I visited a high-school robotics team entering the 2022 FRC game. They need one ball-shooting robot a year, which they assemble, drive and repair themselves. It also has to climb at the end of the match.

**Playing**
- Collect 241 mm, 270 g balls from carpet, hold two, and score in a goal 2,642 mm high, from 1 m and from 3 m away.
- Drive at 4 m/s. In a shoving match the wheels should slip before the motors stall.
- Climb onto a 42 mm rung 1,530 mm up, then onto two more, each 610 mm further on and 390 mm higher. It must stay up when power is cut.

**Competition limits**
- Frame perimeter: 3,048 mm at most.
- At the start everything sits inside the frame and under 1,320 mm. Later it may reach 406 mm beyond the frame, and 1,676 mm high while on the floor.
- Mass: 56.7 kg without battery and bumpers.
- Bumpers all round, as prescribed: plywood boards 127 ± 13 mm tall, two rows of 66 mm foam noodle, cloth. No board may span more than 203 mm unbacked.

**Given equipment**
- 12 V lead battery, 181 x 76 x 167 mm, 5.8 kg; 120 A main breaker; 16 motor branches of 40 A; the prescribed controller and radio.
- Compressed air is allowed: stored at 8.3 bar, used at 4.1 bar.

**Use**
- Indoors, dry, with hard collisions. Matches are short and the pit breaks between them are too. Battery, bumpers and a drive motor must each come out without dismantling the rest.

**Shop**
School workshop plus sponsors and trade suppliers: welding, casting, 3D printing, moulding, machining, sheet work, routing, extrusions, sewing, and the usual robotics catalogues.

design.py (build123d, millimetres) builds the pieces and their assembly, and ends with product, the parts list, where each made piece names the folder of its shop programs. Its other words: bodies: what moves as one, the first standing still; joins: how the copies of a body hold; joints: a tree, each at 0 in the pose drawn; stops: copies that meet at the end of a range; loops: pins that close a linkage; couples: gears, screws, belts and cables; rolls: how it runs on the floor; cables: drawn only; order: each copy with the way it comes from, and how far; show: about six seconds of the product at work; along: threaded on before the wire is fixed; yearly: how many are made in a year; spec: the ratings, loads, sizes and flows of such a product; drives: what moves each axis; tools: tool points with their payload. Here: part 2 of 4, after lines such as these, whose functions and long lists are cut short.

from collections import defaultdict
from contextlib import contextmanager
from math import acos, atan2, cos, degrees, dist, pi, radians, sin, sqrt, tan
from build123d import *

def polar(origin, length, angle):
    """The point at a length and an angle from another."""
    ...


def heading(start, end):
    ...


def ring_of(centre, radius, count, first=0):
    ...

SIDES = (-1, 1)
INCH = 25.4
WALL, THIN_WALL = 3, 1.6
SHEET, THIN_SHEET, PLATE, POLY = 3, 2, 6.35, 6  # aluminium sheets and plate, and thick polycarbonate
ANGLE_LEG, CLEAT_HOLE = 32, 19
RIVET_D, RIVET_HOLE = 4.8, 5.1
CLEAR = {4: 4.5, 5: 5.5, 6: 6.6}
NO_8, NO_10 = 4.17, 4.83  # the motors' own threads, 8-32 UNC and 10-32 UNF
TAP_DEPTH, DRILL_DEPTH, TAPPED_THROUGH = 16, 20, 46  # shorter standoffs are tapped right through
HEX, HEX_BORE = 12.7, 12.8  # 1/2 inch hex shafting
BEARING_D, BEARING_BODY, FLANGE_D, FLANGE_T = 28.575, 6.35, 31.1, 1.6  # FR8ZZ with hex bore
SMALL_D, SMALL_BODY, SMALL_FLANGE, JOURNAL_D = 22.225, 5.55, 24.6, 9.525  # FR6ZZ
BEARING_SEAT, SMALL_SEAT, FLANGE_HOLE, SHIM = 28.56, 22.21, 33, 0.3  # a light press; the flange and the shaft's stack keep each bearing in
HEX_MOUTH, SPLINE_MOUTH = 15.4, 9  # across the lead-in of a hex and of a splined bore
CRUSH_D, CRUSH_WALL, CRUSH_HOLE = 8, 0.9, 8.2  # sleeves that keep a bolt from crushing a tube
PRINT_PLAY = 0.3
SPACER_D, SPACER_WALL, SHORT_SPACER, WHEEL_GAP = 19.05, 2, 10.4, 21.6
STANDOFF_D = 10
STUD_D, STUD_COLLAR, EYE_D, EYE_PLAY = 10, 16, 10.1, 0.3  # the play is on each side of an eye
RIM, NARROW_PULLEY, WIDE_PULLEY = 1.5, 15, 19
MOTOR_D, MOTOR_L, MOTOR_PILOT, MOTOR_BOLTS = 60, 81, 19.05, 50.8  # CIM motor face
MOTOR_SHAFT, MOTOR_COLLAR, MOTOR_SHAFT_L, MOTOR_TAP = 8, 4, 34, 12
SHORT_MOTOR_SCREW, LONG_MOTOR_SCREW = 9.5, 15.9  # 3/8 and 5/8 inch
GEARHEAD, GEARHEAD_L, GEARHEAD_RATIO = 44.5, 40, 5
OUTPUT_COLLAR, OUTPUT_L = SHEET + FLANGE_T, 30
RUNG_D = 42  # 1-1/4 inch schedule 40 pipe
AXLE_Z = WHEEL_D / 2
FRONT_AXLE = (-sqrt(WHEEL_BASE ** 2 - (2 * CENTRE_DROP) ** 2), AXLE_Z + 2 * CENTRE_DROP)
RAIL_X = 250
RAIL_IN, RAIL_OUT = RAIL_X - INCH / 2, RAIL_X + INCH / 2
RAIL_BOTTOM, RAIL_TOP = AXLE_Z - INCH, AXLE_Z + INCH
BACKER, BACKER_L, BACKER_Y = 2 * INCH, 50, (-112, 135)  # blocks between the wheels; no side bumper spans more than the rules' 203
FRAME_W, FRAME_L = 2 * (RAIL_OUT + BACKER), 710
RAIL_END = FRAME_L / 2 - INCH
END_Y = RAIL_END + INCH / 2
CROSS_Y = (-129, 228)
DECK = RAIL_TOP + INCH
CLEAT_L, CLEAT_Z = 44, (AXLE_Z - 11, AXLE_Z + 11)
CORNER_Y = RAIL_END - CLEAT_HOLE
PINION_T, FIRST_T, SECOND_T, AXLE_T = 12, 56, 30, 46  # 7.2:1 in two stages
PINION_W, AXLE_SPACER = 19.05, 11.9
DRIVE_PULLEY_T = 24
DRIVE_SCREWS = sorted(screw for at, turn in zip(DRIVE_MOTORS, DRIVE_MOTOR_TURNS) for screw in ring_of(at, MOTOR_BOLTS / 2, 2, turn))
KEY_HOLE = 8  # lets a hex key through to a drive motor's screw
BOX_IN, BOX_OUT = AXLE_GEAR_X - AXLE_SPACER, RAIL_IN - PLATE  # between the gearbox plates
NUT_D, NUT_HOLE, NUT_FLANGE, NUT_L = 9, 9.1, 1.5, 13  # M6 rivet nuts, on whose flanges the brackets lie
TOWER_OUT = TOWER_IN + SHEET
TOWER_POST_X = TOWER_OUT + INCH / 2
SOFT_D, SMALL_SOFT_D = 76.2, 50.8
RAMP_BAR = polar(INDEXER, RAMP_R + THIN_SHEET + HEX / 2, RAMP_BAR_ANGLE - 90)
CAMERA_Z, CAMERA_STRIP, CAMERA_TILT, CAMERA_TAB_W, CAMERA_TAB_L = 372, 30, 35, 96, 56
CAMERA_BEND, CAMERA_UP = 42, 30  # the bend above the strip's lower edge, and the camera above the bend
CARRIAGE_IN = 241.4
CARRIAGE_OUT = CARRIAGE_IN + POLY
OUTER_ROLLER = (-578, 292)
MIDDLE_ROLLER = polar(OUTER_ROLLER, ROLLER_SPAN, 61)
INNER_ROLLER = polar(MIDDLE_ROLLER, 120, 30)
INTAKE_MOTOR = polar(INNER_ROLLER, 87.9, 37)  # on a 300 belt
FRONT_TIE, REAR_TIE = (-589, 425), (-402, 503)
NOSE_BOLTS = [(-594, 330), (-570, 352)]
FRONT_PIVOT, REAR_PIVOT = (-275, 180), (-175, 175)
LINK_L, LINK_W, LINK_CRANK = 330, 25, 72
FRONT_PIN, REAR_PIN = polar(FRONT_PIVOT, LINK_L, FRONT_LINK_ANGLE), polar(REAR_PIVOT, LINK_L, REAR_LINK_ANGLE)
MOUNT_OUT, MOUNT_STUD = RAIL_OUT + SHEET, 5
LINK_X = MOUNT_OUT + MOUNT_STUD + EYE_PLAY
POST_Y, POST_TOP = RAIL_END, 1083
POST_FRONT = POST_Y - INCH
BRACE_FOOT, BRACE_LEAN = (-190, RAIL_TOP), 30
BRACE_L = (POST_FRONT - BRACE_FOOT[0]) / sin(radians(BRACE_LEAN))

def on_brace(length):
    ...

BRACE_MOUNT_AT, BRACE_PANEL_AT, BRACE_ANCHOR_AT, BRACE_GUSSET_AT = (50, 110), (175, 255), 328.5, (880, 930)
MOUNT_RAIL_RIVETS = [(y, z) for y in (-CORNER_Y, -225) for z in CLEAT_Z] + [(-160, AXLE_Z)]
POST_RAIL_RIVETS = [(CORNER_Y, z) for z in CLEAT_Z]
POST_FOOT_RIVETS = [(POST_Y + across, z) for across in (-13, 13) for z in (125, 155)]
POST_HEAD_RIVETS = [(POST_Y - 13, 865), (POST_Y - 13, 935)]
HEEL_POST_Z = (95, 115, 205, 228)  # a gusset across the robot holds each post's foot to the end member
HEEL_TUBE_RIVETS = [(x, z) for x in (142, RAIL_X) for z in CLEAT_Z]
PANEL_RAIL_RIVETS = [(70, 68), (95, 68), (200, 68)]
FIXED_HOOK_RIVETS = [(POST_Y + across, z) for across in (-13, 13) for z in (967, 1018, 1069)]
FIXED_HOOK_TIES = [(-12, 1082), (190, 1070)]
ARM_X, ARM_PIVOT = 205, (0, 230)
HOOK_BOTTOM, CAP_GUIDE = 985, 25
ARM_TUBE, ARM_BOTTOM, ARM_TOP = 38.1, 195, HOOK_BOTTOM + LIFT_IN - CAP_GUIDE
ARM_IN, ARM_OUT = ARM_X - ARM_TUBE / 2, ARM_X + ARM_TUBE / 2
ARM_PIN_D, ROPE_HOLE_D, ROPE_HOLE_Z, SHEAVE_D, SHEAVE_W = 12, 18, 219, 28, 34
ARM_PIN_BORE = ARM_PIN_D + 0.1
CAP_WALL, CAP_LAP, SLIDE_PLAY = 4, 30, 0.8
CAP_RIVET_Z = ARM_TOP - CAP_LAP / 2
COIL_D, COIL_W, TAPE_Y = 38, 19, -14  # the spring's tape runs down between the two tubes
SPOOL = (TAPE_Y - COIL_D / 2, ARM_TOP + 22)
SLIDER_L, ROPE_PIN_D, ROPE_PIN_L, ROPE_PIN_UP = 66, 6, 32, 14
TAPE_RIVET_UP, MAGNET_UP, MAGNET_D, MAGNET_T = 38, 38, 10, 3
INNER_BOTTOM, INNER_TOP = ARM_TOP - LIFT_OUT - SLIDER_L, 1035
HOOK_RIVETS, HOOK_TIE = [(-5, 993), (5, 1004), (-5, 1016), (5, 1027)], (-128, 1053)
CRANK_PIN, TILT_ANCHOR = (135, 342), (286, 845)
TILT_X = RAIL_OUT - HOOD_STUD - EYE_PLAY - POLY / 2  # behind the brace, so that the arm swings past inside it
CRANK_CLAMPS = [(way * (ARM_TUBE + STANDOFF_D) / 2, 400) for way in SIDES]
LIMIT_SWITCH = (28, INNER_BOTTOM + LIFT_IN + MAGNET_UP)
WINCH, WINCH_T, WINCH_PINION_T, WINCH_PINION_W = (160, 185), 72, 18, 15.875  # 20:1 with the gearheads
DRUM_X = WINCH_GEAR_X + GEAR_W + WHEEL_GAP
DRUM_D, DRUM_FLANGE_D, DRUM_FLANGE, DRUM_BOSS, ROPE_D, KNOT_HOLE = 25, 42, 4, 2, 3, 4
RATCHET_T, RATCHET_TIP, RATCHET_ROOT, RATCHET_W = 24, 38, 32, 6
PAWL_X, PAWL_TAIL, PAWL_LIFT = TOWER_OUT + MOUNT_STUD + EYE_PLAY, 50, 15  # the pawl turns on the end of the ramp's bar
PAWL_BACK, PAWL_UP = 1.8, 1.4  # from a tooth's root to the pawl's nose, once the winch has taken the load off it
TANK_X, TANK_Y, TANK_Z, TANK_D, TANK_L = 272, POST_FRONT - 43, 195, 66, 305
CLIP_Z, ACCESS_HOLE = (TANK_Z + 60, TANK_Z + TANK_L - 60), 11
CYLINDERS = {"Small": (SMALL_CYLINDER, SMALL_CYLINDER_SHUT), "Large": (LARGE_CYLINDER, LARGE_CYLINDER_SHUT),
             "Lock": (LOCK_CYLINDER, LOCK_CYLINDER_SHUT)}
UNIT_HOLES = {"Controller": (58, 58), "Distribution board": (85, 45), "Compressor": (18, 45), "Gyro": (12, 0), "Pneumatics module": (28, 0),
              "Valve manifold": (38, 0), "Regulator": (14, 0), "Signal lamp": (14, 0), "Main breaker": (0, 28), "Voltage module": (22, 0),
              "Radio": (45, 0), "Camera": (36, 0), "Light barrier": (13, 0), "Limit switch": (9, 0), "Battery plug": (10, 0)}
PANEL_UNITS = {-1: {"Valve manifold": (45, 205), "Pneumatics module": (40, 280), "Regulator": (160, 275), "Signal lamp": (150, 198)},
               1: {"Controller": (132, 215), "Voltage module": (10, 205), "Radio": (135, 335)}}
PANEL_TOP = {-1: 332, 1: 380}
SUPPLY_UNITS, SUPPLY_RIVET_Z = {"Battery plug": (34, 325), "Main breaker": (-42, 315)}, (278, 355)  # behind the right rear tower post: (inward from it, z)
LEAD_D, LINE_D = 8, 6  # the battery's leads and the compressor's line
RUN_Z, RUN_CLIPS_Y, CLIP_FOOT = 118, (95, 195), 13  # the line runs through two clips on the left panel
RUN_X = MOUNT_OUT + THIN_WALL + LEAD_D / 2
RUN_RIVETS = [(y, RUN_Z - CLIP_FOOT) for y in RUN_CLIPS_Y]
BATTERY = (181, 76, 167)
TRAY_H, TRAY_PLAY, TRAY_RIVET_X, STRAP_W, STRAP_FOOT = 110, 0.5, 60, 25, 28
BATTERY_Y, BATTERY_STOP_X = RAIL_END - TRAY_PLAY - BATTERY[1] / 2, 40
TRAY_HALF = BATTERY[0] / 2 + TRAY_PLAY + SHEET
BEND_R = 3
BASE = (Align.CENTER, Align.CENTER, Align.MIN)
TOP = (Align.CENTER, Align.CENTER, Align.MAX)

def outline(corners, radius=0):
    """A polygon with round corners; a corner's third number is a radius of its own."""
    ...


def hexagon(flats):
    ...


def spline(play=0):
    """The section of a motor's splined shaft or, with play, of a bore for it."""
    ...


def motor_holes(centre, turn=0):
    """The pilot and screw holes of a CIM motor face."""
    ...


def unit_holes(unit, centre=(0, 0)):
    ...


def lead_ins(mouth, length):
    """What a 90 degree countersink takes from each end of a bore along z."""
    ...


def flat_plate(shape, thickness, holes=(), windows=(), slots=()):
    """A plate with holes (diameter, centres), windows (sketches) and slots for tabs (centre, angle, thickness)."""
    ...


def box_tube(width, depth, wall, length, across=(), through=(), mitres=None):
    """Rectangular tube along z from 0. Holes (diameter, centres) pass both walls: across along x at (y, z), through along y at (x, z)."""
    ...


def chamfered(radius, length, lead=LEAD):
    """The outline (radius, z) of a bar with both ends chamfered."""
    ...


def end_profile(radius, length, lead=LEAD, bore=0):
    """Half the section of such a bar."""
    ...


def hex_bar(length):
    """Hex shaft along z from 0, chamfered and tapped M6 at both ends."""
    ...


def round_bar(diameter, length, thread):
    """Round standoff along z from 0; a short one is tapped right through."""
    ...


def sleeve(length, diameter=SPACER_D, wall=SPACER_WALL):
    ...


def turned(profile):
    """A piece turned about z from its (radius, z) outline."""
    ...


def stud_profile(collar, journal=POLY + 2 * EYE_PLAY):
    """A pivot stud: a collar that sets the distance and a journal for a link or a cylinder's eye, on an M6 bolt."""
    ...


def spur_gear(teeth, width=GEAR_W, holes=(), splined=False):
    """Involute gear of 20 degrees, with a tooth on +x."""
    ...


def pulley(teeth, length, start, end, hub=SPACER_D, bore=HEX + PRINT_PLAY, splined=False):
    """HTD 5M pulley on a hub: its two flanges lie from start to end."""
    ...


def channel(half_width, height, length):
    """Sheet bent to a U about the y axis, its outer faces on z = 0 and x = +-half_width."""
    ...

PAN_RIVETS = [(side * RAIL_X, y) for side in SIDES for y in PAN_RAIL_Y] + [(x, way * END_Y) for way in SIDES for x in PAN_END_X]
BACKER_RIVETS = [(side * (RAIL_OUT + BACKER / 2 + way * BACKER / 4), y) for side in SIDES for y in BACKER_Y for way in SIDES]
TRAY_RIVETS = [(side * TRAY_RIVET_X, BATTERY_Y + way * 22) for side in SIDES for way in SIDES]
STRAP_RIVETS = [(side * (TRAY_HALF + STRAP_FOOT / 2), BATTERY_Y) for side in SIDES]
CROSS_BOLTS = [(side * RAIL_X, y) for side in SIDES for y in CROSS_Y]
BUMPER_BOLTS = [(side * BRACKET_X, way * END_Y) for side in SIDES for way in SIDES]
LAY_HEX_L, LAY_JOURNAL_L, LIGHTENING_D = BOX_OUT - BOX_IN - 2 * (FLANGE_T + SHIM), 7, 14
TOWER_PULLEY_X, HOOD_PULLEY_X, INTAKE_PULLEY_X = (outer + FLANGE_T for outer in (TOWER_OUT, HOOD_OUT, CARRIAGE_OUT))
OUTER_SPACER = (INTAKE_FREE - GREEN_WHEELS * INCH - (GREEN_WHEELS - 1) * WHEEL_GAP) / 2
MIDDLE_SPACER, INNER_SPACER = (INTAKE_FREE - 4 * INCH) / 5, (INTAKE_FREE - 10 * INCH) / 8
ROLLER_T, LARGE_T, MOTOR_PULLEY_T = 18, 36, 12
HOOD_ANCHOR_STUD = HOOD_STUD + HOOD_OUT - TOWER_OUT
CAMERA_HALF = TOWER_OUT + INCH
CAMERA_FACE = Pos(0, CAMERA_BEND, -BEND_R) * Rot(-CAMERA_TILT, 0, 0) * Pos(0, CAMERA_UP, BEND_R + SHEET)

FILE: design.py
def make_camera_bracket():
    """A strip across the rear posts, with a tab that tips the camera up at the goal."""
    centre = (CAMERA_BEND, -BEND_R)
    inner, outer = (polar(centre, radius, 90 - CAMERA_TILT) for radius in (BEND_R, BEND_R + SHEET))
    with BuildPart() as bracket:
        with BuildSketch(Plane.YZ):
            with BuildLine():
                Polyline((CAMERA_BEND, SHEET), (0, SHEET), (0, 0), (CAMERA_BEND, 0))
                RadiusArc((CAMERA_BEND, 0), inner, BEND_R)
                Polyline(inner, polar(inner, CAMERA_TAB_L, -CAMERA_TILT), polar(outer, CAMERA_TAB_L, -CAMERA_TILT), outer)
                RadiusArc(outer, (CAMERA_BEND, SHEET), -BEND_R - SHEET)
            make_face()
        extrude(amount=CAMERA_TAB_W / 2, both=True)
        Box(2 * CAMERA_HALF, CAMERA_STRIP, SHEET, align=(Align.CENTER, Align.MIN, Align.MIN))
        with Locations(*[(side * TOWER_POST_X, CAMERA_STRIP / 2, SHEET) for side in SIDES]):
            Hole(RIVET_HOLE / 2, SHEET)
        with Locations(*[CAMERA_FACE * Pos(*hole) for hole in unit_holes("Camera")]):
            Hole(CLEAR[4] / 2, SHEET + 1)
    return bracket.part


# ======== Intake ========
def make_intake_mount():
    """Carries the links' pivots and ties the brace to the rail."""
    shape = outline([(-328, 27), (-146, 27), (-146, 80), (-112, 178), (-134, 200), (-304, 200), (-328, 150)], 8)
    rivets = MOUNT_RAIL_RIVETS + [on_brace(at) for at in BRACE_MOUNT_AT]
    return flat_plate(shape, SHEET, [(FLANGE_HOLE, [FRONT_AXLE]), (RIVET_HOLE, rivets), (CLEAR[6], [FRONT_PIVOT, REAR_PIVOT])],
                      [outline([(-300, 92), (-205, 92), (-190, 152), (-295, 152)], 10)])


def make_intake_link():
    with BuildSketch() as shape:
        SlotCenterPoint((LINK_L / 2, 0), (LINK_L, 0), LINK_W)
    return flat_plate(shape.sketch, POLY, [(EYE_D, [(0, 0), (LINK_L, 0)]), (CLEAR[6], [(LINK_CRANK, 0)])])


def make_intake_plate():
    shape = outline([(-604, 266), (-556, 262), (-450, 368), (-340, 378), (-305, 470), (-305, 535), (-398, 532), (-608, 360)], 16)
    holes = [(BEARING_SEAT, [OUTER_ROLLER, MIDDLE_ROLLER, INNER_ROLLER]), (CLEAR[6], [FRONT_PIN, REAR_PIN, REAR_TIE]), (CLEAR[5], NOSE_BOLTS),
             *motor_holes(INTAKE_MOTOR, 123)]
    return flat_plate(shape, POLY, holes)


def make_intake_nose():
    """The red end plate that holds the guard bar above the green wheels."""
    shape = outline([(-604, 266), (-554, 266), (-554, 360), (-570, 444), (-606, 444), (-606, 350, 0)], 14)
    return flat_plate(shape, SHEET, [(FLANGE_HOLE, [OUTER_ROLLER]), (CLEAR[5], NOSE_BOLTS), (CLEAR[6], [FRONT_TIE]), (22, [(-584, 388)])])


def make_guard_bar():
    return hex_bar(2 * (CARRIAGE_IN - SHEET))


def make_tie_bar():
    return hex_bar(2 * CARRIAGE_IN)


def make_outer_roller_shaft():
    return hex_bar(2 * INTAKE_PULLEY_X + NARROW_PULLEY)


def make_intake_shaft():
    return hex_bar(2 * (INTAKE_PULLEY_X + NARROW_PULLEY))


def make_outer_roller_spacer():
    return sleeve(OUTER_SPACER)


def make_middle_roller_spacer():
    return sleeve(MIDDLE_SPACER)


def make_inner_roller_spacer():
    return sleeve(INNER_SPACER)


def make_mount_stud():
    return turned(stud_profile(MOUNT_STUD))


LONG_STUD = LINK_X - EYE_PLAY - CARRIAGE_OUT


def make_long_stud():
    return turned(stud_profile(LONG_STUD))


# ======== Climber ========
def post_spots(points):
    return [(y - POST_Y, z - RAIL_TOP) for y, z in points]


POST_CLEAT_RIVET = (END_Y, RAIL_TOP + CLEAT_HOLE)


def make_post():
    """The tank clips' screws clamp the front wall alone, and go in through holes in the rear one."""
    rivets = POST_FOOT_RIVETS + POST_HEAD_RIVETS + FIXED_HOOK_RIVETS + [POST_CLEAT_RIVET]
    with BuildPart() as post:
        add(box_tube(INCH, 2 * INCH, THIN_WALL, POST_TOP - RAIL_TOP,
                     across=[(RIVET_HOLE, post_spots(rivets))], through=[(RIVET_HOLE, [(0, z - RAIL_TOP) for z in HEEL_POST_Z])]))
        for way, diameter in zip(SIDES, (CLEAR[5], ACCESS_HOLE)):
            with Locations(*[Location((0, way * INCH, z - RAIL_TOP), (-90 * way, 0, 0)) for z in CLIP_Z]):
                Hole(diameter / 2, 2 * THIN_WALL)
    return post.part


def make_brace():
    return box_tube(INCH, INCH, THIN_WALL, BRACE_L, mitres=(BRACE_LEAN, BRACE_LEAN - 90),
                    across=[(RIVET_HOLE, [(0, at) for at in BRACE_MOUNT_AT + BRACE_PANEL_AT + BRACE_GUSSET_AT]),
                            (CRUSH_HOLE, [(0, BRACE_ANCHOR_AT)])])


def make_post_gusset():
    shape = outline([(292, 28), (RAIL_END - 1, 28), (RAIL_END - 1, RAIL_TOP + 2), (POST_Y + INCH, RAIL_TOP + 2), (POST_Y + INCH, 168),
                     (POST_FRONT, 168), (292, RAIL_TOP)], 4)
    return flat_plate(shape, SHEET, [(RIVET_HOLE, POST_RAIL_RIVETS + POST_FOOT_RIVETS)])


HEEL_POST_RIVETS = [(RAIL_X, z) for z in HEEL_POST_Z]


def make_heel_gusset():
    """Sketched in (x, z), as it lies on the backs of a post and the end member."""
    shape = outline([(128, 28), (RAIL_OUT, 28), (RAIL_OUT, 240), (RAIL_IN - 2, 240), (128, RAIL_TOP)], 4)
    return flat_plate(shape, SHEET, [(RIVET_HOLE, HEEL_TUBE_RIVETS + HEEL_POST_RIVETS)], [outline([(164, 90), (228, 90), (228, 188)], 8)])


def make_brace_gusset():
    shape = outline([(232, 826), (POST_Y + 14, 846), (POST_Y + 14, 950), (POST_FRONT - 4, 950)], 6)
    return flat_plate(shape, SHEET, [(RIVET_HOLE, POST_HEAD_RIVETS + [on_brace(at) for at in BRACE_GUSSET_AT]), (CLEAR[6], [TILT_ANCHOR])])


def make_fixed_hook():
    """The long hook that takes the rung from the arms. The finger behind its throat stops the rung; the sloping lip lets it go at the next pull."""
    shape = outline([(POST_Y + INCH, 955, 4), (POST_Y + INCH, POST_TOP + 2, 4), (110, 1106, 200), (-40, 1106, 45), (-53, 1041, 3), (-45, 1041, 3),
                     (-2, 1073, RUNG_D / 2 + 2), (12, 1002, 4), (28, 1002, 8), (60, 1040, 50), (POST_FRONT, 1028, 40), (POST_FRONT, 955, 4)])
    return flat_plate(shape, SHEET, [(RIVET_HOLE, FIXED_HOOK_RIVETS), (CLEAR[5], FIXED_HOOK_TIES)])


def make_hook_standoff():
    return round_bar(STANDOFF_D, INCH, 5)


def make_outer_arm():
    return box_tube(ARM_TUBE, ARM_TUBE, THIN_WALL, ARM_TOP - ARM_BOTTOM,
                    across=[(ARM_PIN_BORE, [(0, ARM_PIVOT[1] - ARM_BOTTOM)]), (RIVET_HOLE, [(0, CAP_RIVET_Z - ARM_BOTTOM)])],
                    through=[(ROPE_HOLE_D, [(0, ROPE_HOLE_Z - ARM_BOTTOM)])])


def make_inner_arm():
    return box_tube(INCH, INCH, THIN_WALL, INNER_TOP - INNER_BOTTOM,
                    across=[(ROPE_PIN_D + 0.1, [(0, ROPE_PIN_UP)]), (RIVET_HOLE, [(y, z - INNER_BOTTOM) for y, z in HOOK_RIVETS])],
                    through=[(RIVET_HOLE, [(0, TAPE_RIVET_UP)])])


SLIDER_W, SLIDER_BORE, MAGNET_POCKET = ARM_TUBE - 2 * THIN_WALL - SLIDE_PLAY, INCH + 0.5, MAGNET_T + 0.1


def make_slider():
    """Guides the inner tube's foot. Its sides are notched for the cap's rivets, its front for the spring's tape; its back holds the sensor's magnet."""
    with BuildPart() as slider:
        with BuildSketch():
            RectangleRounded(SLIDER_W, SLIDER_W, 2)
            Rectangle(SLIDER_BORE, SLIDER_BORE, mode=Mode.SUBTRACT)
        extrude(amount=SLIDER_L)
        chamfer(slider.faces().sort_by(Axis.Z)[0].outer_wire().edges(), 1)
        with Locations((0, 0, SLIDER_L)):
            Box(SLIDER_W, 9, CAP_LAP / 2 + 7, align=TOP, mode=Mode.SUBTRACT)
        with Locations((0, -SLIDER_W / 2, SLIDER_L)):
            Box(COIL_W + 1, SLIDER_W, SLIDER_L - TAPE_RIVET_UP + 10, align=TOP, mode=Mode.SUBTRACT)
        with Locations(Location((0, SLIDER_W / 2, MAGNET_UP), (-90, 0, 0))):
            Hole((MAGNET_D + PRINT_PLAY) / 2, MAGNET_POCKET)
        with Locations(Location((0, 0, ROPE_PIN_UP), (0, 90, 0))):
            Hole((ROPE_PIN_D + PRINT_PLAY) / 2)
    return slider.part


CAP_W = ARM_TUBE + SLIDE_PLAY + 2 * CAP_WALL
EAR_T = 5


def make_arm_cap():
    """Guides the inner tube at the top of the outer one (z = 0), and holds the constant-force spring between two ears."""
    coil = (SPOOL[0], SPOOL[1] - ARM_TOP)
    with BuildPart() as cap:
        with BuildSketch(Plane.XY.offset(-CAP_LAP)):
            RectangleRounded(CAP_W, CAP_W, 4)
        extrude(amount=CAP_LAP + CAP_GUIDE)
        for x in (-INCH / 2 - EAR_T, INCH / 2):
            with BuildSketch(Plane.YZ.offset(x)):
                add(outline([(-CAP_W / 2 + 1, -CAP_LAP), (-CAP_W / 2 + 1, coil[1] + 10), (coil[0] - 10, coil[1] + 10, 8),
                             (coil[0] - 10, coil[1] - 10, 8)]))
                with Locations(coil):
                    Circle(CLEAR[5] / 2, mode=Mode.SUBTRACT)
            extrude(amount=EAR_T, dir=(1, 0, 0))
        Box(ARM_TUBE + SLIDE_PLAY, ARM_TUBE + SLIDE_PLAY, CAP_LAP, align=TOP, mode=Mode.SUBTRACT)
        chamfer(cap.faces().filter_by(Plane.XY).sort_by(Axis.Z)[0].inner_wires()[0].edges(), 1)
        Box(INCH + SLIDE_PLAY, INCH + SLIDE_PLAY, CAP_GUIDE, align=BASE, mode=Mode.SUBTRACT)
        with Locations((0, -INCH / 2, 0)):
            Box(COIL_W + 1, CAP_W - INCH, CAP_GUIDE, align=(Align.CENTER, Align.MAX, Align.MIN), mode=Mode.SUBTRACT)  # the coil's room
        with Locations(Location((0, 0, CAP_RIVET_Z - ARM_TOP), (0, 90, 0))):
            Hole(RIVET_HOLE / 2)
    return cap.part


def make_arm_hook():
    """The long slope behind the throat leads the rung in; the steep lip before it keeps the rung there while the robot swings."""
    shape = outline([(INCH / 2, HOOK_BOTTOM, 3), (INCH / 2, 1052, 55), (-58, 1090, 75), (-128, 1078, 55), (-156, 1048, 40), (-160, 1022, 3),
                     (-150, 1022, 3), (-116, 1026, 6), (-94, 1061, RUNG_D / 2 + 3), (-INCH / 2 - 3, 1014, 30), (-INCH / 2 - 3, HOOK_BOTTOM, 3)])
    return flat_plate(shape, SHEET, [(RIVET_HOLE, HOOK_RIVETS), (CLEAR[5], [HOOK_TIE])])


def make_crank_plate():
    """One of the pair that clasps an arm and takes the tilt cylinder's rod."""
    shape = outline([(-20, 214), (22, 214), (148, 336), (140, 358), (36, 412), (-34, 412, 6), (-34, 388, 6), (-20, 374)], 10)
    sensor = ring_of(LIMIT_SWITCH, UNIT_HOLES["Limit switch"][0], 2, 90)
    holes = [(ARM_PIN_BORE, [ARM_PIVOT]), (CLEAR[5], CRANK_CLAMPS), (CLEAR[6], [CRANK_PIN]), (CLEAR[4], sensor)]
    return flat_plate(shape, SHEET, holes, [outline([(42, 270), (112, 342), (42, 382)], 10)])


def make_crank_standoff():
    return round_bar(STANDOFF_D, ARM_TUBE, 5)


ARM_PIN_L = BOX_OUT - BOX_IN


def make_arm_pin():
    with BuildPart() as pin:
        revolve(end_profile(ARM_PIN_D / 2, ARM_PIN_L, bore=CLEAR[6]), axis=Axis.Z)
    return pin.part


ARM_SPACER_D, LOOSE_BORE = 20, ARM_PIN_D + 0.2
ARM_INNER_GAP, ARM_OUTER_GAP = ARM_IN - SHEET - BOX_IN - EYE_PLAY, BOX_OUT - ARM_OUT - SHEET - EYE_PLAY


def make_arm_spacer():
    return sleeve(ARM_INNER_GAP, ARM_SPACER_D, (ARM_SPACER_D - LOOSE_BORE) / 2)


def make_arm_washer():
    return sleeve(ARM_OUTER_GAP, ARM_SPACER_D, (ARM_SPACER_D - LOOSE_BORE) / 2)


def spool(bore, length, boss, flange, barrel_d):
    """The outline of a spool with a boss and a flange (diameter, length) at each end."""
    half = [(bore / 2, 0), (boss[0] / 2, 0), (boss[0] / 2, boss[1]), (flange[0] / 2, boss[1]), (flange[0] / 2, boss[1] + flange[1]),
            (barrel_d / 2, boss[1] + flange[1])]
    return half + [(radius, length - z) for radius, z in reversed(half)]


SHEAVE_BOSS, SHEAVE_FLANGE, SHEAVE_BARREL_D = 11, 4, 21
SHEAVE_PROFILE = spool(LOOSE_BORE, SHEAVE_W, (18, SHEAVE_BOSS), (SHEAVE_D, SHEAVE_FLANGE), SHEAVE_BARREL_D)


def make_sheave():
    return turned(SHEAVE_PROFILE)


TILT_STUD = TILT_X - POLY / 2 - EYE_PLAY - ARM_OUT - SHEET


def make_crank_sleeve():
    return sleeve(ARM_TUBE, STUD_COLLAR, (STUD_COLLAR - CLEAR[6]) / 2)


def make_tilt_stud():
    return turned(stud_profile(TILT_STUD))


def make_winch_shaft():
    return hex_bar(2 * (RAIL_IN + FLANGE_T))


def make_ratchet():
    """Its teeth's upright faces meet the pawl when the ropes pull the winch round."""
    teeth = [polar((0, 0), radius, 360 * tooth / RATCHET_T) for tooth in range(RATCHET_T) for radius in (RATCHET_TIP, RATCHET_ROOT)]
    return flat_plate(outline(teeth), RATCHET_W, windows=[hexagon(HEX_BORE)])


def make_ratchet_spacer():
    return sleeve(SHORT_SPACER - RATCHET_W)


def make_pawl():
    """Sketched about its pivot. The nose lies on top of the ratchet and below the pivot, so that the load draws it in."""
    y, z = WINCH[0] - PAWL_BACK - RAMP_BAR[0], WINCH[1] + RATCHET_ROOT + PAWL_UP - RAMP_BAR[1]
    shape = outline([(y, z, 0), (y, z + 12, 3), (0, 12, 40), (-PAWL_TAIL - 9, 8, 7), (-PAWL_TAIL - 9, -8, 7), (0, -12, 40), (y - 11, z + 5.5, 5)])
    return flat_plate(shape, RATCHET_W, [(EYE_D, [(0, 0)]), (CLEAR[6], [(-PAWL_TAIL, 0)])])


PAWL_STUD = TOWER_OUT + HOOD_ANCHOR_STUD - PAWL_X - RATCHET_W


def make_pawl_stud():
    return turned(stud_profile(PAWL_STUD))


DRUM_L = BOX_OUT - DRUM_X
DRUM_PROFILE = spool(0, DRUM_L, (19, DRUM_BOSS), (DRUM_FLANGE_D, DRUM_FLANGE), DRUM_D)


def make_winch_drum():
    with BuildPart() as drum:
        add(turned(DRUM_PROFILE))
        extrude(hexagon(HEX_BORE), amount=DRUM_L, mode=Mode.SUBTRACT)
        add(lead_ins(HEX_MOUTH, DRUM_L), mode=Mode.SUBTRACT)
        with Locations((16, 0, 0)):
            Hole(KNOT_HOLE / 2)  # the rope is knotted through a flange
    return drum.part


# ======== Mounts for the electrics ========
def side_panel(side):
    """Notched over the bumper's backer, with two holes for the key to a drive motor's screws."""
    front, back = (BACKER_Y[1] + way * (BACKER_L / 2 + 5) for way in SIDES)
    top = [(212, PANEL_TOP[side]), *[(58, PANEL_TOP[side])] * (side > 0), (-12, PANEL_TOP[-1])]
    shape = outline([(58, 59), (front, 59), (front, RAIL_TOP + 5), (back, RAIL_TOP + 5), (back, 59), (212, 59), *top, (-70, 314), (-120, 224),
                     (-92, 208), (-30, 160), (58, 152)], 8)
    screws = [hole for unit, at in PANEL_UNITS[side].items() for hole in unit_holes(unit, at)]
    rivets = PANEL_RAIL_RIVETS + RUN_RIVETS * (side < 0) + [on_brace(at) for at in BRACE_PANEL_AT]
    return flat_plate(shape, SHEET, [(RIVET_HOLE, rivets), (CLEAR[4], screws), (KEY_HOLE, DRIVE_SCREWS[-2:]), (30, [(105, 140), (150, 140)])])


def make_left_panel():
    return side_panel(-1)


def make_right_panel():
    return side_panel(1)


def make_supply_plate():
    """Holds the battery's plug and the main breaker well inside the frame, where a hand reaches them from behind."""
    screws = [hole for unit, at in SUPPLY_UNITS.items() for hole in unit_holes(unit, at)]
    return flat_plate(outline([(-68, 265), (52, 265), (52, 368), (-68, 368)], 6), SHEET,
                      [(RIVET_HOLE, [(0, z) for z in SUPPLY_RIVET_Z]), (CLEAR[4], screws)])


TRAY_L, TRAY_HOLES = BATTERY[1], [(x, y - BATTERY_Y) for x, y in TRAY_RIVETS]


def make_battery_tray():
    with BuildPart() as tray:
        add(channel(TRAY_HALF, TRAY_H, TRAY_L))
        with Locations(*[(x, y, SHEET) for x, y in TRAY_HOLES]):
            Hole(RIVET_HOLE / 2, SHEET)
    return tray.part


PAD_T = 3


def make_battery_pad():
    with BuildSketch() as shape:
        RectangleRounded(BATTERY[0] - 2 * BEND_R, BATTERY[1], 5)
    return flat_plate(shape.sketch, PAD_T, [(12, TRAY_HOLES)])


# ======== Bought parts ========
WASHER_T = 1.6


def button_screw(thread, length, washer=0):
    """Button head screw, ISO 7380 or ASME B18.3; with a captive washer of that diameter, the length counts from the washer's face."""
    head, high, key = {4: (7.6, 2.2, 2.5), 5: (9.5, 2.75, 3), 6: (10.5, 3.3, 4), NO_8: (7.9, 2.2, 2.4), NO_10: (9.2, 2.6, 3.2)}[thread]
    seat, radius = WASHER_T * bool(washer), thread / 2
    with BuildPart() as screw:
        with BuildSketch(Plane.XZ):
            with BuildLine():
                Polyline((0.4 * thread, seat + high), (0, seat + high), (0, -length), (radius - 0.5, -length), (radius, 0.5 - length),
                         (radius, seat), (head / 2, seat), (head / 2, seat + 0.4))
                RadiusArc((head / 2, seat + 0.4), (0.4 * thread, seat + high), -head / 2)
            make_face()
        revolve(axis=Axis.Z)
        if washer:
            Cylinder(washer / 2, seat, align=BASE)
        with BuildSketch(Plane.XY.offset(seat + high)):
            add(hexagon(key))
        extrude(amount=-0.6 * high, mode=Mode.SUBTRACT)
    return screw.part


def cap_screw(thread, length):
    """ISO 4762 socket cap screw."""
    with BuildPart() as screw:
        Cylinder(thread / 2, length, align=TOP)
        Cylinder(0.85 * thread, thread, align=BASE)
        with BuildSketch(Plane.XY.offset(thread)):
            add(hexagon(0.8 * thread))
        extrude(amount=-0.55 * thread, mode=Mode.SUBTRACT)
    return screw.part


def hex_nut(thread, flats, high, collar=0):
    with BuildPart() as nut:
        extrude(hexagon(flats), amount=high)
        if collar:
            Cylinder(0.46 * flats, high + collar, align=BASE)
        Hole(thread / 2)
    return nut.part


def blind_rivet(grip):
    """A blind rivet as set, its head on z = 0."""
    shank = RIVET_D / 2
    return turned([(1.2, 1.4), (3, 1.3), (4.75, 0.4), (4.75, 0), (shank, 0), (shank, -grip), (3.4, -grip), (3.4, -grip - 1.6), (shank, -grip - 3),
                   (0, -grip - 3), (0, 0), (1.2, 0)])


def make_rivet_nut():
    """As set in a tube's wall, its flange on z = 0."""
    body = NUT_D / 2
    return turned([(3, NUT_FLANGE), (6.5, NUT_FLANGE), (6.5, 0), (body, 0), (body, -WALL), (6, -WALL), (6, -WALL - 1.6), (body, -WALL - 2.4),
                   (body, -NUT_L), (3, -NUT_L)])


def make_wood_screw():
    return turned([(0, 0), (4, 0), (2, -2), (2, -11.2), (0.15, -16), (0, -16)])


def make_staple():
    with BuildPart() as staple:
        Box(11, 1.2, 0.5, align=BASE)
        with Locations((-5.25, 0, 0), (5.25, 0, 0)):
            Box(0.5, 1.2, 10, align=TOP)
    return staple.part


def dowel_pin(diameter, length):
    return turned([(0, 0), *chamfered(diameter / 2, length, 0.6), (0, length)])


def make_washer():
    return sleeve(WASHER_T, 12, 2.8)


def make_magnet():
    return turned([(0, 0), *chamfered(MAGNET_D / 2, MAGNET_T, 0.2), (0, MAGNET_T)])


def bearing_race(outer, body, flange, bore):
    """A flanged outer ring with its shields; the flange lies on z = 0 and the body below it."""
    shield = outer / 2 - 2
    return turned([(bore / 2, 0.3 - body), (shield, 0.3 - body), (shield, -body), (outer / 2 - 0.3, -body), (outer / 2, 0.3 - body), (outer / 2, 0),
                   (flange / 2, 0),
                   (flange / 2, FLANGE_T), (shield, FLANGE_T), (shield, FLANGE_T - 0.3), (bore / 2, FLANGE_T - 0.3)])


def bearing_ring(outer, body, bore):
    with BuildPart() as ring:
        with Locations((0, 0, -body)):
            Cylinder(outer / 2, body + FLANGE_T, align=BASE)
        extrude(bore, amount=body + FLANGE_T, both=True, mode=Mode.SUBTRACT)
    return ring.part


def make_bearing_race():
    return bearing_race(BEARING_D, BEARING_BODY, FLANGE_D, 19.6)


def make_bearing_ring():
    return bearing_ring(19.5, BEARING_BODY, hexagon(HEX_BORE))


def make_shim():
    return sleeve(SHIM, 16, 3)


def make_small_bearing_race():
    return bearing_race(SMALL_D, SMALL_BODY, SMALL_FLANGE, 15.1)


def make_small_bearing_ring():
    with BuildSketch() as bore:
        Circle(JOURNAL_D / 2)
    return bearing_ring(15, SMALL_BODY, bore.sketch)


def motor_body(gearhead, shaft_room):
    """A brushless motor with its controller in the rear cap, behind a face at z = 0."""
    with BuildPart() as case:
        with Locations((0, 0, -gearhead)):
            Cylinder(MOTOR_D / 2, MOTOR_L, align=TOP)
        chamfer(case.edges().filter_by(GeomType.CIRCLE), 2)
        with Locations((0, 0, -gearhead - 52)):
            add(sleeve(1.5, MOTOR_D, 1), mode=Mode.SUBTRACT)
        if gearhead:
            with BuildSketch():
                RectangleRounded(GEARHEAD, GEARHEAD, 3, rotation=45)
            extrude(amount=-gearhead)
        Cylinder(MOTOR_PILOT / 2, 2.5, align=BASE)
        Cylinder(shaft_room / 2, 40, mode=Mode.SUBTRACT)
        with PolarLocations(MOTOR_BOLTS / 2, 2):
            Hole(NO_10 / 2, MOTOR_TAP)
    return case.part


def make_motor():
    return motor_body(0, 11.1)


def make_rotor():
    with BuildPart() as rotor:
        extrude(spline(), amount=MOTOR_SHAFT_L, dir=(0, 0, 1))
        with Locations((0, 0, MOTOR_COLLAR)):
            Cylinder(5.5, MOTOR_COLLAR + 19.9, align=TOP)
        with Locations((0, 0, MOTOR_SHAFT_L)):
            Hole(NO_8 / 2, MOTOR_TAP)
    return rotor.part


def make_motor_pinion():
    return spur_gear(PINION_T, PINION_W, splined=True)


def make_first_gear():
    return spur_gear(FIRST_T, holes=[(LIGHTENING_D, ring_of((0, 0), 21, 6))])


def make_winch_gear():
    return spur_gear(WINCH_T, holes=[(20, ring_of((0, 0), 27, 6))])


def make_wide_pulley():
    return pulley(DRIVE_PULLEY_T, WIDE_PULLEY, 0, WIDE_PULLEY, bore=HEX_BORE)


MOTOR_PULLEY_L = MOTOR_SHAFT_L - MOTOR_COLLAR


def make_motor_pulley():
    return pulley(MOTOR_PULLEY_T, MOTOR_PULLEY_L, 2.5, 18.5, hub=14, splined=True)


def make_flywheel_motor_pulley():
    return pulley(DRIVE_PULLEY_T, MOTOR_PULLEY_L, MOTOR_PULLEY_L - WIDE_PULLEY, MOTOR_PULLEY_L, hub=16, splined=True)


def make_gearmotor():
    return motor_body(GEARHEAD_L, 17.1)


def make_gearmotor_output():
    with BuildPart() as output:
        extrude(hexagon(HEX), amount=OUTPUT_L)
        with Locations((0, 0, OUTPUT_COLLAR)):
            Cylinder(8.5, OUTPUT_COLLAR + 19.9, align=TOP)
        with Locations((0, 0, OUTPUT_L)):
            Hole(3, TAP_DEPTH)
    return output.part


def soft_wheel(diameter, width=INCH, recess=0):
    """A compliant wheel: a rim on slanted spokes round a hex hub."""
    spokes, span = (8 if diameter > 60 else 6), diameter / 2 - 15
    with BuildPart() as wheel:
        with BuildSketch(Plane.XY.offset(recess)):
            Circle(diameter / 2)
            with PolarLocations(11.5 + span / 2, spokes):
                SlotOverall(span * 1.04, min(0.42 * span, 11) + 2, rotation=25, mode=Mode.SUBTRACT)
        extrude(amount=width - 2 * recess)
        Cylinder(10, width, align=BASE)
        extrude(hexagon(HEX_BORE), amount=width, mode=Mode.SUBTRACT)
    return wheel.part


def solid_wheel(diameter, width):
    """A wheel with a solid tread on a dished core."""
    radius = diameter / 2
    with BuildPart() as wheel:
        add(turned([(0, 0), (10, 0), (12, 6), (radius - 16, 6), (radius - 13, 0), (radius - 2, 0), (radius, 2), (radius, width - 2),
                    (radius - 2, width),
                    (radius - 13, width), (radius - 16, width - 6), (12, width - 6), (10, width), (0, width)]))
        extrude(hexagon(HEX_BORE), amount=width, mode=Mode.SUBTRACT)
    return wheel.part


def vector_wheel(hand):
    """An intake wheel whose slanted rollers steer the ball sideways."""
    with BuildPart() as wheel:
        Cylinder(19, INCH, align=BASE)
        with Locations(*[Rot(0, 0, 60 * k) * Location((SMALL_SOFT_D / 2 - 7, 0, INCH / 2), (45 * hand, 0, 0)) for k in range(6)]):
            Cylinder(5.5, 20)
        extrude(hexagon(HEX_BORE), amount=INCH, mode=Mode.SUBTRACT)
    return wheel.part


def cylinder_eye():
    with BuildPart() as eye:
        with BuildSketch():
            Circle(9)
            Rectangle(16, 10, align=(Align.MIN, Align.CENTER))
            Circle(EYE_D / 2, mode=Mode.SUBTRACT)
        extrude(amount=POLY / 2, both=True)
    return eye.part


PISTON_L = 10


def cylinder_barrel(size):
    """A round-body air cylinder along +x from its rear eye."""
    outer, bore, rod, length, stroke = size
    floor = length - 26 - stroke - PISTON_L
    with BuildPart() as barrel:
        with BuildSketch():
            Polygon((15, 0), (floor, 0), (floor, bore / 2), (length - 26, bore / 2), (length - 26, rod / 2 + 0.05), (length, rod / 2 + 0.05),
                    (length, rod / 2 + 4),
                    (length - 12, rod / 2 + 4), (length - 12, outer / 2), (26, outer / 2), (15, 5), align=None)
        revolve(axis=Axis.X)
        add(cylinder_eye())
    return barrel.part


def cylinder_rod(size, shut):
    """Piston and rod along -x from the rod's eye; shut is the distance between the eyes with the rod drawn in."""
    _, bore, rod, length, stroke = size
    back = length - 26 - stroke - PISTON_L - shut
    with BuildPart() as piston:
        with BuildSketch():
            Polygon((back, 0), (-15, 0), (-15, rod / 2), (back + PISTON_L, rod / 2), (back + PISTON_L, bore / 2 - 0.05), (back, bore / 2 - 0.05),
                    align=None)
        revolve(axis=Axis.X)
        add(cylinder_eye(), rotation=(0, 0, 180))
    return piston.part


def make_spring_coil():
    """A constant-force spring wound on its spool."""
    edge = (INCH - 0.4 - COIL_W) / 2
    return turned([(2.6, 0), (6, 0), (6, edge), (COIL_D / 2, edge), (COIL_D / 2, edge + COIL_W), (6, edge + COIL_W), (6, INCH - 0.4),
                   (2.6, INCH - 0.4)])

def make_air_tank():
    with BuildPart() as tank:
        Cylinder(TANK_D / 2, TANK_L, align=BASE)
        fillet(tank.edges().filter_by(GeomType.CIRCLE), 22)
        with Locations((0, 0, -12)):
            Cylinder(8, TANK_L + 24, align=BASE)
    return tank.part


def make_tank_clip():
    """Its foot, 25 wide, lies toward +y and -x of the ring."""
    foot = (RAIL_X - TANK_X, POST_FRONT - TANK_Y)
    with BuildPart() as clip:
        with BuildSketch():
            Circle(TANK_D / 2 + 3.5)
            with Locations(foot):
                Rectangle(INCH, 30, align=(Align.CENTER, Align.MAX))
            Circle(TANK_D / 2, mode=Mode.SUBTRACT)
            Rectangle(40, TANK_D, align=(Align.CENTER, Align.MAX), mode=Mode.SUBTRACT)
        extrude(amount=8, both=True)
        with Locations(Location((*foot, 0), (-90, 0, 0))):
            Hole(2.5, 12)
    return clip.part


def cable_clip(diameter):
    """A cushioned P-clip on z = 0: its hole is on the axis, and its ring lies toward +x."""
    with BuildPart() as clip:
        with BuildSketch(Plane.XZ):
            with Locations((-6, 0)):
                Rectangle(CLIP_FOOT + 6, THIN_WALL, align=Align.MIN)
            with Locations((CLIP_FOOT, RUN_X - MOUNT_OUT)):
                Circle(LEAD_D / 2 + THIN_WALL - 0.1)
                Circle(diameter / 2, mode=Mode.SUBTRACT)
        extrude(amount=6, both=True)
        Hole(RIVET_HOLE / 2)
    return clip.part


def make_lead_clip():
    return cable_clip(LEAD_D)


def make_hose_clip():
    return cable_clip(LINE_D)


def unit_case(name, size, blocks=(), rounds=()):
    """A bought unit on z = 0: its case, the blocks (x, y, length, width, height) and round parts (x, y, diameter, height) on top, and its tapped holes."""
    with BuildPart() as unit:
        with BuildSketch():
            RectangleRounded(*size[:2], 4)
        extrude(amount=size[2])
        for x, y, *block in blocks:
            with Locations((x, y, size[2])):
                Box(*block, align=BASE)
        for x, y, diameter, height in rounds:
            with Locations((x, y, size[2])):
                Cylinder(diameter / 2, height, align=BASE)
        with Locations(*unit_holes(name)):
            Hole(2, 7)
    return unit.part


def make_controller():
    return unit_case("Controller", (143, 146, 24), [(-62, 0, 9, 90, 6), (62, 0, 9, 90, 6), (0, 0, 44, 10, 8), (-40, -62, 16, 14, 9),
                                                    (0, -62, 18, 16, 10), (40, -62, 16, 12, 8), (0, 64, 90, 9, 6)])


BREAKER_X = [20 * k - 60 for k in range(8)]


def make_distribution_board():
    breakers = [(x, way * 18, 8, 28, 20) for x in BREAKER_X for way in SIDES]
    terminals = [(x, way * 50, 17, 18, 12) for x in BREAKER_X for way in SIDES]
    return unit_case("Distribution board", (193, 121, 24), breakers + terminals, [(-84, way * 18, 14, 12) for way in SIDES])


COMPRESSOR_HEAD = 48


def make_compressor():
    with BuildPart() as compressor:
        add(unit_case("Compressor", (54, 110, 10)))
        with Locations(Location((0, 0, 35), (90, 0, 0))):
            Cylinder(26, 150)
        with Locations((0, COMPRESSOR_HEAD, 35)):
            Cylinder(17, 66, align=BASE)
        with Locations(*[(0, COMPRESSOR_HEAD, z) for z in range(68, 100, 7)]):
            Box(46, 46, 3)
    return compressor.part


def make_gyro():
    return unit_case("Gyro", (45, 45, 13))


def make_pneumatics_module():
    return unit_case("Pneumatics module", (72, 57, 14), [(0, way * 22, 60, 9, 7) for way in SIDES])


def make_valve_manifold():
    valves = [-30, -10, 10, 30]
    ports = [(x, way * 9, 9, 24) for x in valves for way in SIDES]
    needles = [(x, y, 7, 22) for x in valves[:3] for y in (19, 28)]  # a flow control with a locknut for each port of intake, tilt and hood
    return unit_case("Valve manifold", (92, 50, 14), [(x, 0, 15, 66, 16) for x in valves], ports + needles)


def make_regulator():
    return unit_case("Regulator", (84, 38, 22), rounds=[(-22, 0, 36, 16), (22, 0, 36, 16)])


def make_signal_lamp():
    with BuildPart() as lamp:
        add(unit_case("Signal lamp", (46, 46, 10), rounds=[(0, 0, 42, 30)]))
        fillet(lamp.edges().sort_by(Axis.Z)[-1], 14)
    return lamp.part


BOOT_Y, BOOT_D = 22, 18


def make_main_breaker():
    """Its studs are under rubber boots, which stand higher than the trip button between them."""
    return unit_case("Main breaker", (48, 74, 22), rounds=[*[(0, way * BOOT_Y, BOOT_D, 16) for way in SIDES], (0, 0, 9, 8)])


def make_voltage_module():
    return unit_case("Voltage module", (57, 52, 14), [(0, way * 20, 46, 9, 7) for way in SIDES])


def make_radio():
    return unit_case("Radio", (128, 75, 26), [(0, 0, 100, 50, 3)])


def make_camera():
    return unit_case("Camera", (96, 54, 24), [(side * 30, 0, 22, 36, 2) for side in SIDES], [(0, 0, 16, 5)])


def make_light_barrier():
    return unit_case("Light barrier", (36, 16, 14))


def make_limit_switch():
    return unit_case("Limit switch", (28, 14, 10))


def make_battery_plug():
    return unit_case("Battery plug", (36, 80, 16))


TERMINAL_X, TERMINAL_Y, TERMINAL_H = 72, -22, 12


def make_battery():
    with BuildPart() as battery:
        with BuildSketch():
            RectangleRounded(*BATTERY[:2], 4)
        extrude(amount=BATTERY[2])
        with Locations(*[(side * TERMINAL_X, TERMINAL_Y, BATTERY[2]) for side in SIDES]):
            Box(14, 8, TERMINAL_H, align=BASE)
    return battery.part


def make_battery_strap():
    """Webbing from the pan on one side of the tray over the battery to the other, with its buckle."""
    top = SHEET + PAD_T + BATTERY[2]
    with BuildPart() as strap:
        with BuildSketch(Plane.XZ):
            for grow, mode in ((THIN_WALL, Mode.ADD), (0, Mode.SUBTRACT)):
                x = TRAY_HALF + grow
                add(outline([(-x, 0), (x, 0), (x, top + grow, 3 + grow), (-x, top + grow, 3 + grow)]), mode=mode)
        extrude(amount=STRAP_W / 2, both=True)
        with Locations((0, 0, top)):
            Box(44, STRAP_W + 6, 9, align=BASE)
        with Locations(*[(x, 0, 0) for x, _ in STRAP_RIVETS]):
            Box(STRAP_FOOT, STRAP_W, THIN_WALL, align=BASE)
            Hole(RIVET_HOLE / 2)
    return strap.part


# ======== Where every copy stands, what it moves with, and the order in which it goes in ========
PLACES, BODIES, JOINS = defaultdict(list), defaultdict(list, frame=[]), []
JOINTS, COUPLES, LOOPS, STOPS, DRIVES = [], [], [], [], []
BENCHES = [[]]  # the steps of the robot, and of each group that is being built aside
UP, DOWN, X_AXIS = (0, 0, 1), (0, 0, -1), (1, 0, 0)


def across(side, x, at, turn=0, way=1):
    """A place on one side whose z points outward (way = 1) or inward, and whose x is turned from the robot's +y toward +z."""
    return Plane((side * x, *at), x_dir=(0, *polar((0, 0), 1, turn)), z_dir=(side * way, 0, 0)).location


def flat(side, x, thickness=SHEET, at=(0, 0), turn=0):
    """The place of a side plate whose inner face lies at x."""
    return across(1, x if side > 0 else -x - thickness, at, turn)


def spanned(origin, x_dir, y_dir):
    return Plane(origin, x_dir=x_dir, z_dir=Vector(x_dir).cross(Vector(y_dir))).location


def facing(origin, normal):
    return Plane(origin, z_dir=normal).location


def behind(place, depth):
    """The place that lies a depth behind another, and faces away from it."""
    return place * Location((0, 0, -depth), (180, 0, 0))


def copy_of(piece, place, body):
    PLACES[piece].append(place)
    BODIES[body].append(name := f"{piece}-{len(PLACES[piece])}")
    return name


def step(names, way, travel):
    BENCHES[-1].append({"put": list(names), "from": [round(v, 6) for v in way], "travel": travel})


def put(piece, place, body="frame", way=None, travel=40):
    """One copy, which comes in along its own z unless a way is given."""
    step([name := copy_of(piece, place, body)], way or Plane(place).z_dir, travel)
    return name


def put_by(piece, place, body, *moves):
    """One copy that comes in by several straight moves, given from its place outward."""
    BENCHES[-1].append({"put": [name := copy_of(piece, place, body)], "path": moves})
    return name


def put_all(piece, places, body="frame", travel=40):
    """Copies that lie apart and come in the same way."""
    step(names := [copy_of(piece, place, body) for place in places], Plane(places[0]).z_dir, travel)
    return names


def put_unit(pieces, places, bodies, way, travel):
    """The fixed and the moving part of a bought unit."""
    step(names := [copy_of(*part) for part in zip(pieces, places, bodies)], way, travel)
    return names


@contextmanager
def aside(group, way, travel, *further):
    """What is put inside this block is built on the bench, and then goes in as one; further moves lead on outward."""
    BENCHES.append([])
    yield
    steps = BENCHES.pop()
    BENCHES[-1].append({"group": group, "steps": steps})
    if further:
        BENCHES[-1].append({"put": ["@" + group], "path": [[round(v * travel, 3) for v in way], *further]})
    else:
        step(["@" + group], way, travel)


def rivets(places, grip, body="frame"):
    return put_all(f"Rivet {grip:g}", places, body, 15)


def screws(thread, length, places, body="frame", room=1):
    """Those without a locknut go in with thread locker, or with a dry patch where they pass polycarbonate; no join names either"""
    return put_all(f"Screw M{thread}x{length}", places, body, length + room)


def washer_screws(thread, length, places, body="frame", room=1):
    return put_all(f"Washer screw M{thread}x{length}", places, body, length + room)


def cap_screws(thread, length, places, body="frame"):
    return put_all(f"Cap screw M{thread}x{length}", places, body, length + 1)


def bolts(thread, length, places, grip, body="frame", kind=screws):
    kind(thread, length, places, body)
    put_all(f"Locknut M{thread}", [behind(place, grip) for place in places], body, round(length - grip) + 1)


def hinge(name, on, x, at, **more):
    """A joint about x; the body that it moves has the joint's name."""
    JOINTS.append({"name": name, "type": "hinge", "on": on, "moves": name, "at": [x, *at], "axis": X_AXIS, **more})


def slide(name, on, at, axis, **more):
    JOINTS.append({"name": name, "type": "slide", "on": on, "moves": name, "at": at, "axis": axis, **more})


def bearing(place, holder, on, shaft, kind="Bearing"):
    race, _ = put_unit((kind + " race", kind + " ring"), (place, place), (on, shaft), Plane(place).z_dir, 10)
    JOINS.append([race, holder, "press"])


def motor(name, on, face, rotor_turn, thickness, kind=("Motor", "Rotor")):
    """A motor behind a plate, with its two face screws. Its rotor is a body and a joint of that name."""
    axis = Plane(face).z_dir
    parts = put_unit(kind, (face, face * Rot(0, 0, rotor_turn)), (on, name), -axis, 1 + (OUTPUT_L if kind == GEARMOTOR else MOTOR_SHAFT_L))
    screw, length = ("Short motor screw", SHORT_MOTOR_SCREW) if thickness == SHEET else ("Long motor screw", LONG_MOTOR_SCREW)
    put_all(screw, [face * Pos(way * MOTOR_BOLTS / 2, 0, thickness) for way in SIDES], on, round(length) + 1)
    JOINTS.append({"name": name, "type": "hinge", "on": on, "moves": name, "at": list(face.position), "axis": X_AXIS if abs(axis.X) > 0.5 else UP})
    MOTORS[name] = parts, on, face
    return parts


MOTORS = {}
GEARMOTOR = ("Gearmotor", "Gearmotor output")


def side_motor(name, on, side, x, at, turn, thickness=SHEET, rotor_turn=0, kind=("Motor", "Rotor")):
    return motor(name, on, across(side, x, at, turn), side * (rotor_turn - turn), thickness, kind)


def meshing(turn, teeth, other_teeth, angle):
    """How a gear must stand to mesh with one that is turned so; angle leads from that one to it."""
    return angle + 180 + 180 / other_teeth - (turn - angle) * teeth / other_teeth


def belt_drive(piece, on, x, start, end, driver, follower):
    """driver and follower: a joint and its pulley."""
    band = copy_of(piece, across(1, x, start, heading(start, end)), on)
    BENCHES[-1].append({"put": [band], "in_place": "wound"})
    COUPLES.append({"follows": follower[0], "drive": driver[0], "between": [follower[1], driver[1]], "belt": band})


def hex_end(side, x, at, body, pulley=None, length=NARROW_PULLEY):
    """A hex shaft's end: its pulley, if it has one, and the screw that shuts the stack."""
    name = pulley and put(pulley, across(side, x, at), body, travel=length + 2)
    washer_screws(6, 12, [across(side, x + length * bool(pulley), at)], body)
    return body, name


def motor_end(name, pulley):
    place = PLACES["Rotor"][int(MOTORS[name][0][1].split("-")[1]) - 1]
    wheel = put(pulley, place * Pos(0, 0, MOTOR_COLLAR), name, travel=MOTOR_PULLEY_L + 2)
    put("Rotor screw", place * Pos(0, 0, MOTOR_SHAFT_L), name, travel=MOTOR_TAP)
    return name, wheel


def roller(name, on, shaft, at, start, stack):
    """A hex shaft from x = start, with its wheels and spacers (piece, length) stacked about the middle. Returns these, from the left."""
    x, names = -sum(length for _, length in stack) / 2, []
    with aside(name, X_AXIS, 60):
        put(shaft, across(1, start, at), name)
        for piece, length in stack:
            names.append(put(piece, across(1, x, at), name, travel=round(-start - x + 40)))
            x += length
    hinge(name, on, 0, at)
    return names


def air_cylinder(kind, name, on, x, anchor, pin, works, way=None):
    """Barrel and rod, from an anchor on one body to a pin on the body that it works."""
    turn = heading(anchor, pin)
    parts = put_unit((kind + " cylinder", kind + " piston rod"), (across(1, x, anchor, turn), across(1, x, pin, turn)), (name, name + " rod"),
                     way or (x / abs(x), 0, 0), 12)
    (*_, stroke), shut = CYLINDERS[kind]
    out = dist(anchor, pin) - shut
    hinge(name, on, x, anchor)
    slide(name + " rod", name, [x, *pin], [0, *polar((0, 0), 1, turn)], range=[-out, stroke - out])
    LOOPS.append({"between": [name + " rod", works], "at": [x, *pin], "axis": X_AXIS})
    return parts


def unit(name, place, body="frame"):
    """A bought unit on a 3 mm plate, screwed from behind."""
    UNITS[name].append(place)
    put(name, place, body, travel=10)
    screws(4, 8, [behind(place * Pos(*hole), SHEET) for hole in unit_holes(name)], body)


UNITS = defaultdict(list)
MOTOR_RATED, MOTOR_PEAK, MOTOR_SPEED, EFFICIENCY = 0.7, 1.45, 38280, 0.9  # N m at 40 A and 80 A; 6380 rpm in degrees a second
AIR_PRESSURE, LOCK_SPRING = 0.41, 10  # MPa, N


def motor_drive(joint, motor_name, ratio, count=1):
    DRIVES.append({"joint": joint, "by": MOTORS[motor_name][0], "rated": round(MOTOR_RATED * ratio * count * EFFICIENCY, 1),
                   "peak": round(MOTOR_PEAK * ratio * count * EFFICIENCY, 1), "speed": round(MOTOR_SPEED / ratio)})


def air_drive(joint, parts, size, lever, speed):
    """Rated on the piston's rod side. lever: the cylinders' arms about the joint, added up, where the load is greatest."""
    torque = round(AIR_PRESSURE * pi * (size[1] ** 2 - size[2] ** 2) / 4 * lever / 1000, 1)
    DRIVES.append({"joint": joint, "by": parts, "rated": torque, "peak": torque, "speed": speed})


def build_frame():
    rails = {side: put("Rail", spanned((side * RAIL_X, -RAIL_END, AXLE_Z), X_AXIS, DOWN), way=UP) for side in SIDES[:1]}
    for way in SIDES:
        put("End member", across(1, -FRAME_W / 2, (way * END_Y, AXLE_Z)), way=(0, way, 0))
    rails[1] = put("Rail", spanned((RAIL_X, -RAIL_END, AXLE_Z), X_AXIS, DOWN), way=UP, travel=60)
    for side in SIDES:
        for way in SIDES:
            put("Corner cleat", spanned((side * RAIL_IN, way * RAIL_END, AXLE_Z), (-side, 0, 0), (0, -way, 0)), way=UP, travel=60)
            rivets([across(side, RAIL_IN - SHEET, (way * CORNER_Y, z), way=-1) for z in CLEAT_Z], 6)
            rivets([facing((side * (RAIL_IN - CLEAT_HOLE), way * (RAIL_END - SHEET), z), (0, -way, 0)) for z in CLEAT_Z], 6)
    under = RAIL_BOTTOM - SHEET
    put("Belly pan", Pos(0, 0, under), way=DOWN)
    for side in SIDES:
        for y in BACKER_Y:
            put("Bumper backer", spanned((side * (RAIL_OUT + BACKER / 2), y - BACKER_L / 2, AXLE_Z), X_AXIS, DOWN), way=UP)
    rivets([facing((*at, under), DOWN) for at in PAN_RIVETS + BACKER_RIVETS], 6)
    put_all("Rivet nut", [Pos(*at, RAIL_TOP) for at in BUMPER_BOLTS], travel=15)
    for y in CROSS_Y:
        put("Cross tube", across(1, -RAIL_OUT, (y, DECK - INCH / 2)), way=UP)
    bolts(5, 90, [facing((*at, under), DOWN) for at in CROSS_BOLTS], DECK - under, kind=cap_screws)
    return rails
